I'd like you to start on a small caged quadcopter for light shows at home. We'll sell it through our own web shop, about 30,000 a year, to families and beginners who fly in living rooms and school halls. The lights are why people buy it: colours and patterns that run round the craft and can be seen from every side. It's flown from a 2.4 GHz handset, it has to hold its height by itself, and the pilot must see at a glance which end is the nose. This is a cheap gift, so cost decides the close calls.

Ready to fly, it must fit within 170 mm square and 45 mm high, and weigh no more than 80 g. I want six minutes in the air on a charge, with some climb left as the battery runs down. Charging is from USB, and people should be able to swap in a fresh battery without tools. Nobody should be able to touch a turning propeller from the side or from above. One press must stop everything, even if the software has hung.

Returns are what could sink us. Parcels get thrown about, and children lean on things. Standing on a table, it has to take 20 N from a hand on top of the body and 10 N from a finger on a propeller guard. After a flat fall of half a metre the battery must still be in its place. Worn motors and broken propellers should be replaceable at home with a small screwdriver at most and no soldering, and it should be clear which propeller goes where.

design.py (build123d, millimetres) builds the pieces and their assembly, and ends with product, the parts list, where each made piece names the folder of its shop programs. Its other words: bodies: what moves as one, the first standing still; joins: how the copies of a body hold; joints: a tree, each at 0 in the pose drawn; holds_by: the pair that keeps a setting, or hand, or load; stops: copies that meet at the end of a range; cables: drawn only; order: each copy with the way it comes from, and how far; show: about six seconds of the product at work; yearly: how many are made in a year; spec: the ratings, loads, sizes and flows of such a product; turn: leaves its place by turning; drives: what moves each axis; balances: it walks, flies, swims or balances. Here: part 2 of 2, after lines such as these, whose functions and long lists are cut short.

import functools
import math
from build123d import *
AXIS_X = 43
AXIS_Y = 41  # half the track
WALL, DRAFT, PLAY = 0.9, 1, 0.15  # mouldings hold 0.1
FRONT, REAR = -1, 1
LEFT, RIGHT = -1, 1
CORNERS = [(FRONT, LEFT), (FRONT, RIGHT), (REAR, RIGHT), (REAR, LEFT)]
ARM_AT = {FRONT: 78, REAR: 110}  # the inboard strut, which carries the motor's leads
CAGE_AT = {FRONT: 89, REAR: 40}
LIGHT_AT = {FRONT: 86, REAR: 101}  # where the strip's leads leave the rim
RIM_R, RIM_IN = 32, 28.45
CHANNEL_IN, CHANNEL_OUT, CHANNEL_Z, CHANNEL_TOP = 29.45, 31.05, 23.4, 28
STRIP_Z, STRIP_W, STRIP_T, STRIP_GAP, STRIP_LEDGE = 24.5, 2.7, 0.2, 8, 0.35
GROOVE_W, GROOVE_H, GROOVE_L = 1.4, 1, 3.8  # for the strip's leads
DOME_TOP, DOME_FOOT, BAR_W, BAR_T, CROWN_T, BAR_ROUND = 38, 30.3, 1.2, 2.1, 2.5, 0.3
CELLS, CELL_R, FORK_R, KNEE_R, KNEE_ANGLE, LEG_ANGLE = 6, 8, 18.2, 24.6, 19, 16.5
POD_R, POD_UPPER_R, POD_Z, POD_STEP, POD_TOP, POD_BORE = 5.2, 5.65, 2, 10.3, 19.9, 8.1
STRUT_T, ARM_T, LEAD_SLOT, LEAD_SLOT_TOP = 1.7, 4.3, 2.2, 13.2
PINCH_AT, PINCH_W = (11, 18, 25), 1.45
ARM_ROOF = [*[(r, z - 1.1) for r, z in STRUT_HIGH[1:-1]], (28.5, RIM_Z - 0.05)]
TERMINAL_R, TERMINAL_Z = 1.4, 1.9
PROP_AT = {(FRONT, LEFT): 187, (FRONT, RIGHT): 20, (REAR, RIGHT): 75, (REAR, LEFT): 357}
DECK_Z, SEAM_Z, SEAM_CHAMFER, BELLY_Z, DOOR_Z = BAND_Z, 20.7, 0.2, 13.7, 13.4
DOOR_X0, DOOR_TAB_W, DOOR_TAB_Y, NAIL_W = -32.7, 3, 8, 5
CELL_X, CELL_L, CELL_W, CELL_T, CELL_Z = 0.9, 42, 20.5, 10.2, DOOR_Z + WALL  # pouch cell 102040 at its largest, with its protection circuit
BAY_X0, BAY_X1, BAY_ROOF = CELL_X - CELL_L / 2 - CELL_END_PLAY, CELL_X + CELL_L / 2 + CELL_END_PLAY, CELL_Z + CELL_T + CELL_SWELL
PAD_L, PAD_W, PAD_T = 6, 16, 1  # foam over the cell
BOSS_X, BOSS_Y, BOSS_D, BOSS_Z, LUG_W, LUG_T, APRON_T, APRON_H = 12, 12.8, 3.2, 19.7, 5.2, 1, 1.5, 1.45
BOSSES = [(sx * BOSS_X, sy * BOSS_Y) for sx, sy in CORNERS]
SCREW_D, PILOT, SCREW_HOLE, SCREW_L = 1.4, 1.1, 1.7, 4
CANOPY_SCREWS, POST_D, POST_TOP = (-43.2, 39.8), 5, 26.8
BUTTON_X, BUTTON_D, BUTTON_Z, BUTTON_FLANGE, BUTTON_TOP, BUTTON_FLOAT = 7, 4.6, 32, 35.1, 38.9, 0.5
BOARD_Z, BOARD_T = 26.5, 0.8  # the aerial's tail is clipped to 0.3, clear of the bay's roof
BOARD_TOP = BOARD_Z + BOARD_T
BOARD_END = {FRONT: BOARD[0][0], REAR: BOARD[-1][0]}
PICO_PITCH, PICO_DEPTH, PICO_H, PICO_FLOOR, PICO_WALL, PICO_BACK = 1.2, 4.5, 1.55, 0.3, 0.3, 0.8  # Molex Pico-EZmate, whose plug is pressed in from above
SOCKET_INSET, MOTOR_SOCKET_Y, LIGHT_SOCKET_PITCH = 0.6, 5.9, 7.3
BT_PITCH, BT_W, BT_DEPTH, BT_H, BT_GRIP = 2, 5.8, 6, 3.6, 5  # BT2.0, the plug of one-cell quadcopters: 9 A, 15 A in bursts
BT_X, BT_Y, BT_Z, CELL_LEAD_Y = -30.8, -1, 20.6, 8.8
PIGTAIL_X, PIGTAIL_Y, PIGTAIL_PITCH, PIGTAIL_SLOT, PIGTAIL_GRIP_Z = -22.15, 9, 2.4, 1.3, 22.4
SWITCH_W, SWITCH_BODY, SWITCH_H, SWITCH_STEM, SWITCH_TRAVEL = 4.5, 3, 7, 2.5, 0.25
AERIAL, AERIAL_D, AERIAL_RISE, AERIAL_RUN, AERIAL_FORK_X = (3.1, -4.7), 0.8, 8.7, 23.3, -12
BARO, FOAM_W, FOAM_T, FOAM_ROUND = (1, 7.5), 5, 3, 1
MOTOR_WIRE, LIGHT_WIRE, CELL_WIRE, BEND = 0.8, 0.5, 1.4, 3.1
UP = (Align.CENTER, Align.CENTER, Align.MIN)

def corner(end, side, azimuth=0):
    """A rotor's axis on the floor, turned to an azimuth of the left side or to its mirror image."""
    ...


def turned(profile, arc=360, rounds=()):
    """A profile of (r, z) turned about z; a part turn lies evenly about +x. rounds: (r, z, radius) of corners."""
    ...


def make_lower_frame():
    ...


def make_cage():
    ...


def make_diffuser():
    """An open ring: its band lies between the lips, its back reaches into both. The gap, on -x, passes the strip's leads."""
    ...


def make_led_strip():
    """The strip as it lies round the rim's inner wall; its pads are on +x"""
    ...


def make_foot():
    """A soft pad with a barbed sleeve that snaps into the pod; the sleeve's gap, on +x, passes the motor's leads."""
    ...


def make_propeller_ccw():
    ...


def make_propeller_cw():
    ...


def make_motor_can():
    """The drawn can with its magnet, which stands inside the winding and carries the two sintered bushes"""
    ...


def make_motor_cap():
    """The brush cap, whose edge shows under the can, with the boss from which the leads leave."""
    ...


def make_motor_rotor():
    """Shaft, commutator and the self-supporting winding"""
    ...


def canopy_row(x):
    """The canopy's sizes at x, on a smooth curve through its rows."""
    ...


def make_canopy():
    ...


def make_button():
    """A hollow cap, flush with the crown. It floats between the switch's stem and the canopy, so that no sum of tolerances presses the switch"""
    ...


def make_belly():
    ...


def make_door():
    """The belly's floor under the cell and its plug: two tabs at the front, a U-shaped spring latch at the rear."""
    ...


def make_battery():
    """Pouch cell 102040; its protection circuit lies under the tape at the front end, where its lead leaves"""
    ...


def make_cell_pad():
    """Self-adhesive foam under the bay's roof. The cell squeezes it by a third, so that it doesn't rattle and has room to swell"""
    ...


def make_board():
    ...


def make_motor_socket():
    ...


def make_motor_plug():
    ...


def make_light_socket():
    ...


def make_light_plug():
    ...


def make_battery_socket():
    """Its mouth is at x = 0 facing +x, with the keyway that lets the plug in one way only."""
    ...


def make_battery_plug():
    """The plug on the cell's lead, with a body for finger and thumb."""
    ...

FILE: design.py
def make_switch_body():
    with BuildPart() as body:
        Box(SWITCH_W, SWITCH_W, SWITCH_BODY, align=UP)
        add(turned([(0, 1.5 - SWITCH_TRAVEL), (1.75, 1.5 - SWITCH_TRAVEL), (1.75, 2.5), (SWITCH_STEM / 2 + 0.04, 2.5), (SWITCH_STEM / 2 + 0.04, SWITCH_BODY), (0, SWITCH_BODY)]), mode=Mode.SUBTRACT)
    return body.part


def make_switch_stem():
    return turned([(0, 1.5), (1.71, 1.5), (1.71, 2.5), (SWITCH_STEM / 2, 2.5), (SWITCH_STEM / 2, SWITCH_H - 0.2), (SWITCH_STEM / 2 - 0.2, SWITCH_H), (0, SWITCH_H)])


def make_aerial():
    """A quarter wave at 2.4 GHz: an inverted L that rises to the canopy's crown, well clear of the board's planes."""
    with BuildPart() as wire:
        with BuildLine():
            FilletPolyline((0, 0, 0), (0, 0, AERIAL_RISE), (-AERIAL_RUN, 0, AERIAL_RISE), radius=3 * AERIAL_D)
        with BuildSketch():
            Circle(AERIAL_D / 2)
        sweep()
    return wire.part


@functools.cache
def make_foam():
    """Open-cell pad that keeps the rotors' wash off the barometer."""
    with BuildPart() as pad:
        with BuildSketch():
            RectangleRounded(FOAM_W, FOAM_W, FOAM_ROUND)
        extrude(amount=FOAM_T)
    return pad.part


def make_screw():
    """Pan-head tapping screw, its origin under the head."""
    with BuildPart() as screw:
        add(turned([(0, -SCREW_L), (0.15, -SCREW_L), (SCREW_D / 2, 1.12 - SCREW_L), (SCREW_D / 2, 0), (1.35, 0), (1.35, 0.65), (0.95, 1.16), (0, 1.16)]))
        with Locations((0, 0, 1.16)):
            Box(1.5, 0.35, 1.2, mode=Mode.SUBTRACT)
            Box(0.35, 1.5, 1.2, mode=Mode.SUBTRACT)
    return screw.part


def motor_mouth(end, side):
    """Where a motor's leads enter their socket, at that end of the board."""
    return Location((BOARD_END[end] - end * SOCKET_INSET, side * MOTOR_SOCKET_Y, BOARD_TOP), (0, 0, 90 - 90 * end))


def light_mouth(end, side):
    """The same for a strip: the left one's socket stands between the motors', the right one's behind it."""
    return Location((BOARD_END[end] - end * (SOCKET_INSET + LIGHT_SOCKET_PITCH * (side == RIGHT)), 0, BOARD_TOP), (0, 0, 90 - 90 * end))


BATTERY_MOUTH = Location(Plane((BT_X - BT_H / 2, BT_Y, BT_Z), x_dir=(0, 1, 0), z_dir=(1, 0, 0)))

if __name__ == "__main__":
    propeller = lambda c: corner(*c) * Rotation(0, 0, PROP_AT[c])
    motor_places = [corner(end, side, ARM_AT[end]) for end, side in CORNERS]
    screw, motor_socket, motor_plug, light_socket, light_plug = make_screw(), make_motor_socket(), make_motor_plug(), make_light_socket(), make_light_plug()
    assembly = Compound(children=[
        Location() * make_lower_frame(),  # Lower frame-1
        Location() * make_canopy(),  # Canopy-1
        Location() * make_belly(),  # Belly-1
        Location() * make_door(),  # Battery door-1
        *[corner(end, side, CAGE_AT[end]) * make_cage() for end, side in CORNERS],  # Cage
        *[corner(end, side, LIGHT_AT[end] + 180) * make_diffuser() for end, side in CORNERS],  # Diffuser
        *[corner(end, side, LIGHT_AT[end]) * make_led_strip() for end, side in CORNERS],  # LED strip
        *[place * make_foot() for place in motor_places],  # Foot
        *[place * make_motor_can() for place in motor_places],  # Motor can
        *[place * make_motor_cap() for place in motor_places],  # Motor cap
        *[place * make_motor_rotor() for place in motor_places],  # Motor rotor
        propeller((FRONT, LEFT)) * make_propeller_cw(),  # Orange propeller CW-1
        propeller((FRONT, RIGHT)) * make_propeller_ccw(),  # Orange propeller CCW-1
        propeller((REAR, RIGHT)) * make_propeller_cw(),  # White propeller CW-1
        propeller((REAR, LEFT)) * make_propeller_ccw(),  # White propeller CCW-1
        Location((0, 0, BOARD_Z)) * make_board(),  # Flight board-1
        *[motor_mouth(*c) * motor_socket for c in CORNERS],  # Motor socket
        *[motor_mouth(*c) * motor_plug for c in CORNERS],  # Motor plug
        *[light_mouth(*c) * light_socket for c in CORNERS],  # Light socket
        *[light_mouth(*c) * light_plug for c in CORNERS],  # Light plug
        BATTERY_MOUTH * make_battery_socket(),  # Battery socket-1
        BATTERY_MOUTH * make_battery_plug(),  # Battery plug-1
        Location((CELL_X, 0, CELL_Z)) * make_battery(),  # Battery-1
        Location((0, 0, BAY_ROOF - PAD_T)) * make_cell_pad(),  # Cell pad-1
        Location((BUTTON_X, 0, BOARD_TOP)) * make_switch_body(),  # Switch body-1
        Location((BUTTON_X, 0, BOARD_TOP)) * make_switch_stem(),  # Switch stem-1
        Location((BUTTON_X, 0, 0)) * make_button(),  # Power button-1
        Location((*AERIAL, BOARD_TOP)) * make_aerial(),  # Aerial-1
        Location((*BARO, BOARD_TOP)) * make_foam(),  # Barometer foam-1
        *[Location((x, y, BOARD_TOP)) * screw for x, y in BOSSES],  # Board screw
        *[Location((x, y, BOSS_Z - LUG_T), (180, 0, 0)) * screw for x, y in BOSSES],  # Belly screw
        *[Location((x, 0, POST_TOP - WALL), (180, 0, 0)) * screw for x in CANOPY_SCREWS],  # Canopy screw
    ])

DARK = "#161a24 plastic"
MOTOR = "coreless motor 816, reversible, 3.7 V 2.4 A, 16000 rpm/V, 0.37 ohm"
# The thermistor belongs to the pack's own protection circuit, which opens the two power leads; none of it reaches the plug
BATTERY = "lithium polymer battery 102040, 3.7 V 750 mAh 25C, 42 x 20.5 x 10.2 at most over its protection circuit (15 A, 2.8 V, cut-off at 60 C by its own thermistor)"
SWITCH = "tactile switch 4.5 x 4.5 x 7, 12 V 50 mA"
SCREW = {"bought": f"TAPPING {SCREW_D}x{SCREW_L}"}
PROPELLERS = ["Orange propeller CW-1", "Orange propeller CCW-1", "White propeller CW-1", "White propeller CCW-1"]
ROTORS = ["front left rotor", "front right rotor", "rear right rotor", "rear left rotor"]
# The motor gives 0.6 mN m an ampere, less 0.15 A of friction: 1.3 mN m at its rated 2.4 A, and 1.7 mN m at the 3 A to which the board holds it. Its data are estimated
# Under a cage without hoops a rotor lifts 16.9 g at 20,000 rpm with 1.1 mN m; at 80 g it hovers at 21,700 rpm and 2.3 A. What the hoops cost is to be measured.
# With 65 milliohms in cell, plug, fuse and main switch and 75 in each motor's branch, full thrust is 1.3 times those 80 g from 4.2 V down to 3.7 V, and 1.2 times there with hot windings
FULL_RPM, RATED_TORQUE, FULL_TORQUE = 25000, 0.0013, 0.0017


def copies(piece, count=4):
    return [f"{piece}-{k + 1}" for k in range(count)]


def wire(d, colour, corners):
    """A lead through its corners, each rounded to BEND diameters."""
    points = [Vector(*p) for p in corners]
    through = [(points[0], (points[1] - points[0]).normalized())]
    for a, b, c in zip(points, points[1:], points[2:]):
        into, out = (b - a).normalized(), (c - b).normalized()
        turn = math.radians(into.get_angle(out))
        reach = BEND * d * math.tan(turn / 2)
        if turn < 0.4:
            through.append((b, (into + out).normalized()))
        else:
            middle = b + (out - into).normalized() * BEND * d * (1 / math.cos(turn / 2) - 1)
            through += [(b - into * reach, into), (middle, (into + out).normalized()), (b + out * reach, out)]
    through.append((points[-1], (points[-1] - points[-2]).normalized()))
    return {"d": d, "finish": f"{colour} plastic", "through": [["frame", [round(v, 2) for v in p], [round(v, 3) for v in way]] for p, way in through]}


def about(end, side, azimuth, points):
    return [tuple((corner(end, side, azimuth) * Pos(*p)).position) for p in points]


def motor_lead(end, side, pole):
    """From the brush cap up the pod's slot, under the arm, through the deck and into its plug. Red runs from the brush on the cap's +y to pin 1."""
    y, z, low = pole * PINCH_W / 4, BOARD_TOP + (PICO_FLOOR + PICO_H) / 2, TERMINAL_Z + 0.5
    inboard = (AXIS_Y - MOTOR_SOCKET_Y) / math.sin(math.radians(ARM_AT[end])) + end * side * pole * PICO_PITCH / 2
    under_arm = [(r, y, roof - 0.75) for r, roof in ARM_ROOF[1:]]
    way = about(end, side, ARM_AT[end], [(TERMINAL_R, y, low), (4.6, y, low), (4.6, y, LEAD_SLOT_TOP - 5), (8.4, y, LEAD_SLOT_TOP - 3), *under_arm, (inboard, y, under_arm[-1][2]), (inboard, y, z)])
    return wire(MOTOR_WIRE, ("red", "blue")[pole < 0], [*way, (motor_mouth(end, side).position.X, way[-1][1], z)])


def light_lead(end, side, pole):
    """From the strip's pad through the diffuser's gap and along its groove to its own plug; the right strip's leads climb over the left one's plug. Red runs from the pad on the strip's +y to pin 1."""
    y, z, mouth, edge = -end * pole * PICO_PITCH, BOARD_TOP + (PICO_FLOOR + PICO_H) / 2, light_mouth(end, side).position.X, BOARD_END[end]
    way = about(end, side, LIGHT_AT[end], [(r, pole * GROOVE_W / 3, DECK_Z + 0.5) for r in (CHANNEL_IN + 0.02 + STRIP_T, RIM_R + GROOVE_L + 1.4)])
    over = z + PICO_H * 0.7
    last = [(edge + end * 3, y, z)] if side == LEFT else [(edge + end * 3, y, over), (mouth + end * 2.9, y, over), (mouth + end * 0.7, y, z)]
    return wire(LIGHT_WIRE, ("black", "green", "red")[pole + 1], [*way, *last, (mouth, y, z)])


def pigtail(pole):
    """From the board down through the deck's grip, across the pocket and back to the socket, which it lets hang 25 mm out of the door."""
    pad_y, z, back = PIGTAIL_Y + pole * PIGTAIL_PITCH / 2, BT_Z - pole * BT_PITCH / 2, BT_Y - BT_DEPTH
    turn = back - BEND * CELL_WIRE - 0.3
    return wire(CELL_WIRE, ("red", "black")[pole < 0], [(PIGTAIL_X, pad_y, BOARD_Z), (PIGTAIL_X, pad_y, z), (PIGTAIL_X, turn, z), (BT_X, turn, z), (BT_X, back, z)])


def cell_lead(pole):
    """From the cell's front end, under the pigtail, to its plug."""
    low, z, front = CELL_Z + 3.9 - pole * CELL_WIRE / 2, BT_Z - pole * BT_PITCH / 2, CELL_X - CELL_L / 2
    return wire(CELL_WIRE, ("red", "black")[pole < 0], [(front, CELL_LEAD_Y, low), (front - 3, CELL_LEAD_Y, low), (BT_X, CELL_LEAD_Y, z), (BT_X, BT_Y + BT_GRIP, z)])


ABOVE, BELOW = [0, 0, 1], [0, 0, -1]

product = {
    "name": "Caged light-show quadcopter",
    "yearly": 30000,
    "pieces": {
        "Lower frame": {"folder": "lower_frame", "material": "ABS", "finish": DARK},
        "Canopy": {"folder": "canopy", "material": "ABS", "finish": "#3d4e6c paint"},
        "Belly": {"folder": "belly", "material": "ABS", "finish": DARK},
        "Battery door": {"folder": "battery_door", "material": "ABS", "finish": DARK},
        "Cage": {"folder": "cage", "material": "ABS", "finish": DARK},
        "Diffuser": {"folder": "diffuser", "material": "PP", "finish": "#8e9db3 plastic"},
        "Foot": {"folder": "foot", "material": "TPE", "finish": "#161a24 rubber"},
        "Orange propeller CW": {"folder": "propeller_cw", "material": "PP", "finish": "#ff6414 plastic"},
        "Orange propeller CCW": {"folder": "propeller_ccw", "material": "PP", "finish": "#ff6414 plastic"},
        "White propeller CW": {"folder": "propeller_cw", "material": "PP", "finish": "white plastic"},
        "White propeller CCW": {"folder": "propeller_ccw", "material": "PP", "finish": "white plastic"},
        "Power button": {"folder": "power_button", "material": "ABS", "finish": DARK},
        "Flight board": {"folder": "flight_board", "material": "FR4", "finish": "#1c6b34 plastic"},
        "Barometer foam": {"folder": "barometer_foam", "material": "foam", "finish": "black foam"},
        "Cell pad": {"folder": "cell_pad", "material": "foam", "finish": "black foam"},
        "Motor can": {"bought": MOTOR, "material": "steel", "finish": "nickel", "grams": 2.8},
        "Motor cap": {"bought": MOTOR, "material": "PA6", "finish": "#5a2a1c plastic", "grams": 0.2},
        "Motor rotor": {"bought": MOTOR, "material": "steel", "finish": "steel", "grams": 0.6},
        "LED strip": {"bought": "flexible LED strip 2.7 mm, 200 a metre, 36 addressable RGB LEDs 1010, 3.7 V 0.4 W as dimmed, adhesive back", "material": "polyimide", "finish": "white plastic", "grams": 0.3},
        "Battery": {"bought": BATTERY, "material": "lithium cell", "finish": "aluminium", "grams": 18.8},
        "Motor socket": {"bought": "Molex Pico-EZmate 78171 socket, 2 poles, 3 A", "material": "PA6", "finish": "black plastic", "grams": 0.04},
        "Motor plug": {"bought": "Molex Pico-EZmate 78172 plug, 2 poles, 3 A", "material": "PA6", "finish": "white plastic", "grams": 0.03},
        "Light socket": {"bought": "Molex Pico-EZmate 78171 socket, 3 poles", "material": "PA6", "finish": "black plastic", "grams": 0.05},
        "Light plug": {"bought": "Molex Pico-EZmate 78172 plug, 3 poles", "material": "PA6", "finish": "white plastic", "grams": 0.04},
        "Battery socket": {"bought": "BT2.0 socket on a 22 AWG pigtail, 2 poles, 9 A", "material": "PA6", "finish": "#efe8d5 plastic", "grams": 0.2},
        "Battery plug": {"bought": "BT2.0 plug on a 22 AWG lead, 2 poles, 9 A", "material": "PA6", "finish": "white plastic", "grams": 0.15},
        "Switch body": {"bought": SWITCH, "material": "PA6", "finish": "black plastic", "grams": 0.1},
        "Switch stem": {"bought": SWITCH, "material": "PA6", "finish": "black plastic", "grams": 0.04},
        "Aerial": {"bought": "wire aerial 2.4 GHz, 31 mm", "material": "copper", "finish": "white plastic", "grams": 0.05},
        "Board screw": SCREW,
        "Belly screw": SCREW,
        "Canopy screw": SCREW,
    },
    "bodies": {"frame": ["Lower frame-1"], **{name: [rotor, propeller] for name, rotor, propeller in zip(ROTORS, copies("Motor rotor"), PROPELLERS)}, "button": ["Switch stem-1", "Power button-1"]},
    "joins": [
        *[[can, "Lower frame-1", "snap"] for can in copies("Motor can")],
        *[[foot, "Lower frame-1", "snap"] for foot in copies("Foot")],
        *[[strip, "Lower frame-1", "glue"] for strip in copies("LED strip")],
        *[[cage, "Lower frame-1", "snap"] for cage in copies("Cage")],
        *[[propeller, rotor, "press"] for propeller, rotor in zip(PROPELLERS, copies("Motor rotor"))],
        *[[part, "Flight board-1", "solder"] for part in [*copies("Motor socket"), *copies("Light socket"), "Switch body-1", "Aerial-1"]],
        *[[f"{kind} plug-{k + 1}", f"{kind} socket-{k + 1}", "press"] for kind, count in (("Motor", 4), ("Light", 4), ("Battery", 1)) for k in range(count)],
        ["Barometer foam-1", "Flight board-1", "glue"],
        ["Cell pad-1", "Lower frame-1", "glue"],
        ["Power button-1", "Switch stem-1", "rests"],
        ["Battery door-1", "Belly-1", "snap"],
    ],
    "joints": [
        # Diagonal rotors turn alike: front left and rear right clockwise from above
        *[{"name": name, "type": "hinge", "on": "frame", "moves": name, "at": [end * AXIS_X, side * AXIS_Y, POD_TOP], "axis": [0, 0, -end * side]} for name, (end, side) in zip(ROTORS, CORNERS)],
        {"name": "button", "type": "slide", "on": "frame", "moves": "button", "at": [BUTTON_X, 0, BOARD_TOP + SWITCH_BODY], "axis": BELOW, "range": [0, SWITCH_TRAVEL], "holds_by": "hand"},
    ],
    "stops": [{"joint": "button", "at": at, "between": ["Switch stem-1", "Switch body-1"]} for at in (0, SWITCH_TRAVEL)],
    "drives": [{"joint": name, "by": [can, rotor], "rated": RATED_TORQUE, "peak": FULL_TORQUE, "speed": FULL_RPM * 6} for name, can, rotor in zip(ROTORS, copies("Motor can"), copies("Motor rotor"))],
    "balances": True,
    # VBAT: the cell, 3.7 V, 7.2 A in hover at 80 g (6 minutes) and 12.5 A in bursts, through its protection circuit, its lead, the BT2.0 plug, the 22 AWG pigtail and the 15 A fuse F1 to the main switch Q5 (35 A)
    # and to the button's latch U6.
    # VSW: VBAT through Q5, on an inner plane; it feeds the motors and the four strips (J5 to J8, 0.11 A each: plus, data, minus).
    # Motors: VSW, switched low-side by Q1 to Q4 (5 A, 20 A in pulses) with flyback diodes D1 to D4, through J1 to J4 (3 A) and 28 AWG leads; no brakes, no encoders.
    # All four are one part: J2 and J4 have their poles crossed, so that the front right and rear left rotors turn anticlockwise.
    # U1 reads each motor's current on a shunt (R21 to R24), holds it to 3 A within a millisecond, and stops all four if a rotor stays blocked for 0.2 s.
    # To spare the battery plug, U1 lets the cell give more than 9 A for 2 s in any 20 s, and holds it to 9 A for the rest.
    # +3V0: VBAT through Q6 and the regulator U5, 40 mA, for the controller U1, the radio U2 with its wire aerial, the inertial sensor U3 and the barometer U4, all on the board.
    # Stop: each press of the button flips the latch U6, which works Q5 and Q6 with no firmware between, and so cuts the motors' supply. The plug isolates the cell.
    # The timer U7 is restarted by each pulse on the packet line of the radio U2. If it runs out, after 0.5 s, it resets U6; before the first packet it doesn't run.
    "cables": [
        *[motor_lead(end, side, pole) for end, side in CORNERS for pole in (-1, 1)],
        *[light_lead(end, side, pole) for end, side in CORNERS for pole in (-1, 0, 1)],
        *[lead(pole) for lead in (pigtail, cell_lead) for pole in (-1, 1)],
    ],
    "order": [
        {"put": ["Lower frame-1"]},
        *[{"put": list(motor), "from": ABOVE, "travel": 25} for motor in zip(copies("Motor can"), copies("Motor cap"), copies("Motor rotor"))],
        {"put": copies("Foot"), "from": BELOW, "travel": 8},
        {"put": copies("LED strip"), "from": ABOVE, "travel": 10},
        {"put": copies("Diffuser"), "from": ABOVE, "travel": 10},
        {"group": "board", "steps": [
            {"put": ["Flight board-1"]},
            {"put": ["Switch body-1", "Switch stem-1"], "from": ABOVE, "travel": 10},
            {"put": [*copies("Motor socket"), *copies("Light socket"), "Aerial-1", "Barometer foam-1"], "from": ABOVE, "travel": 10},
        ]},
        {"put": ["@board"], "from": ABOVE, "travel": 20},
        {"put": copies("Board screw"), "from": ABOVE, "travel": 15},
        {"put": [*copies("Motor plug"), *copies("Light plug")], "from": ABOVE, "travel": 15},
        {"put": PROPELLERS, "from": ABOVE, "travel": 15},
        {"put": copies("Cage"), "from": ABOVE, "travel": 15},
        {"put": ["Power button-1"], "from": ABOVE, "travel": 10},
        {"put": ["Canopy-1"], "from": ABOVE, "travel": 20},
        {"put": copies("Canopy screw", 2), "from": BELOW, "travel": 25},
        {"put": ["Belly-1"], "from": BELOW, "travel": 25},
        {"put": copies("Belly screw"), "from": BELOW, "travel": 25},
        {"put": ["Cell pad-1"], "from": BELOW, "travel": 20},
        {"put": ["Battery-1"], "from": BELOW, "travel": 20},
        # The socket came in with the board, on its pigtail, and the plug with the cell; they are joined outside and laid in the open pocket
        {"group": "cell plug", "steps": [{"put": ["Battery plug-1"]}, {"put": ["Battery socket-1"], "from": [0, -1, 0], "travel": 6}]},
        {"put": ["@cell plug"], "from": BELOW, "travel": 20},
        {"put": ["Battery door-1"], "turn": {"at": [DOOR_X0 - PLAY, 0, DOOR_Z + 0.4], "axis": [0, 1, 0], "angle": 14}, "path": [[2.5, 0, -0.6], [0, 0, -20]]},
    ],
    "show": [
        {"move": {"button": SWITCH_TRAVEL}, "seconds": 0.3},
        {"move": {"button": 0}, "seconds": 0.3},
        {"light": True, "seconds": 0.6},
        {"move": {name: 540 for name in ROTORS}, "seconds": 1, "steady": True},
        {"move": {name: 2700 for name in ROTORS}, "seconds": 2, "steady": True},
        {"move": {name: 5220 if end == side else 4500 for name, (end, side) in zip(ROTORS, CORNERS)}, "seconds": 2, "steady": True},
    ],
    # It carries no payload; the loads are a hand that presses the button with the craft on a table, and a finger on a cage
    "spec": {"grams": 78, "size": [2 * (AXIS_X + RIM_R), None, 40], "volts": 3.7, "watts": 27, "run_hours": 0.1,
             "loads": [{"on": "Canopy-1", "newtons": 20, "way": BELOW, "at": [0, 0, canopy_row(0)[4]]}, {"on": "Cage-1", "newtons": 10, "way": BELOW, "at": [-AXIS_X + CELL_R, -AXIS_Y, DOME_TOP]}]},
}
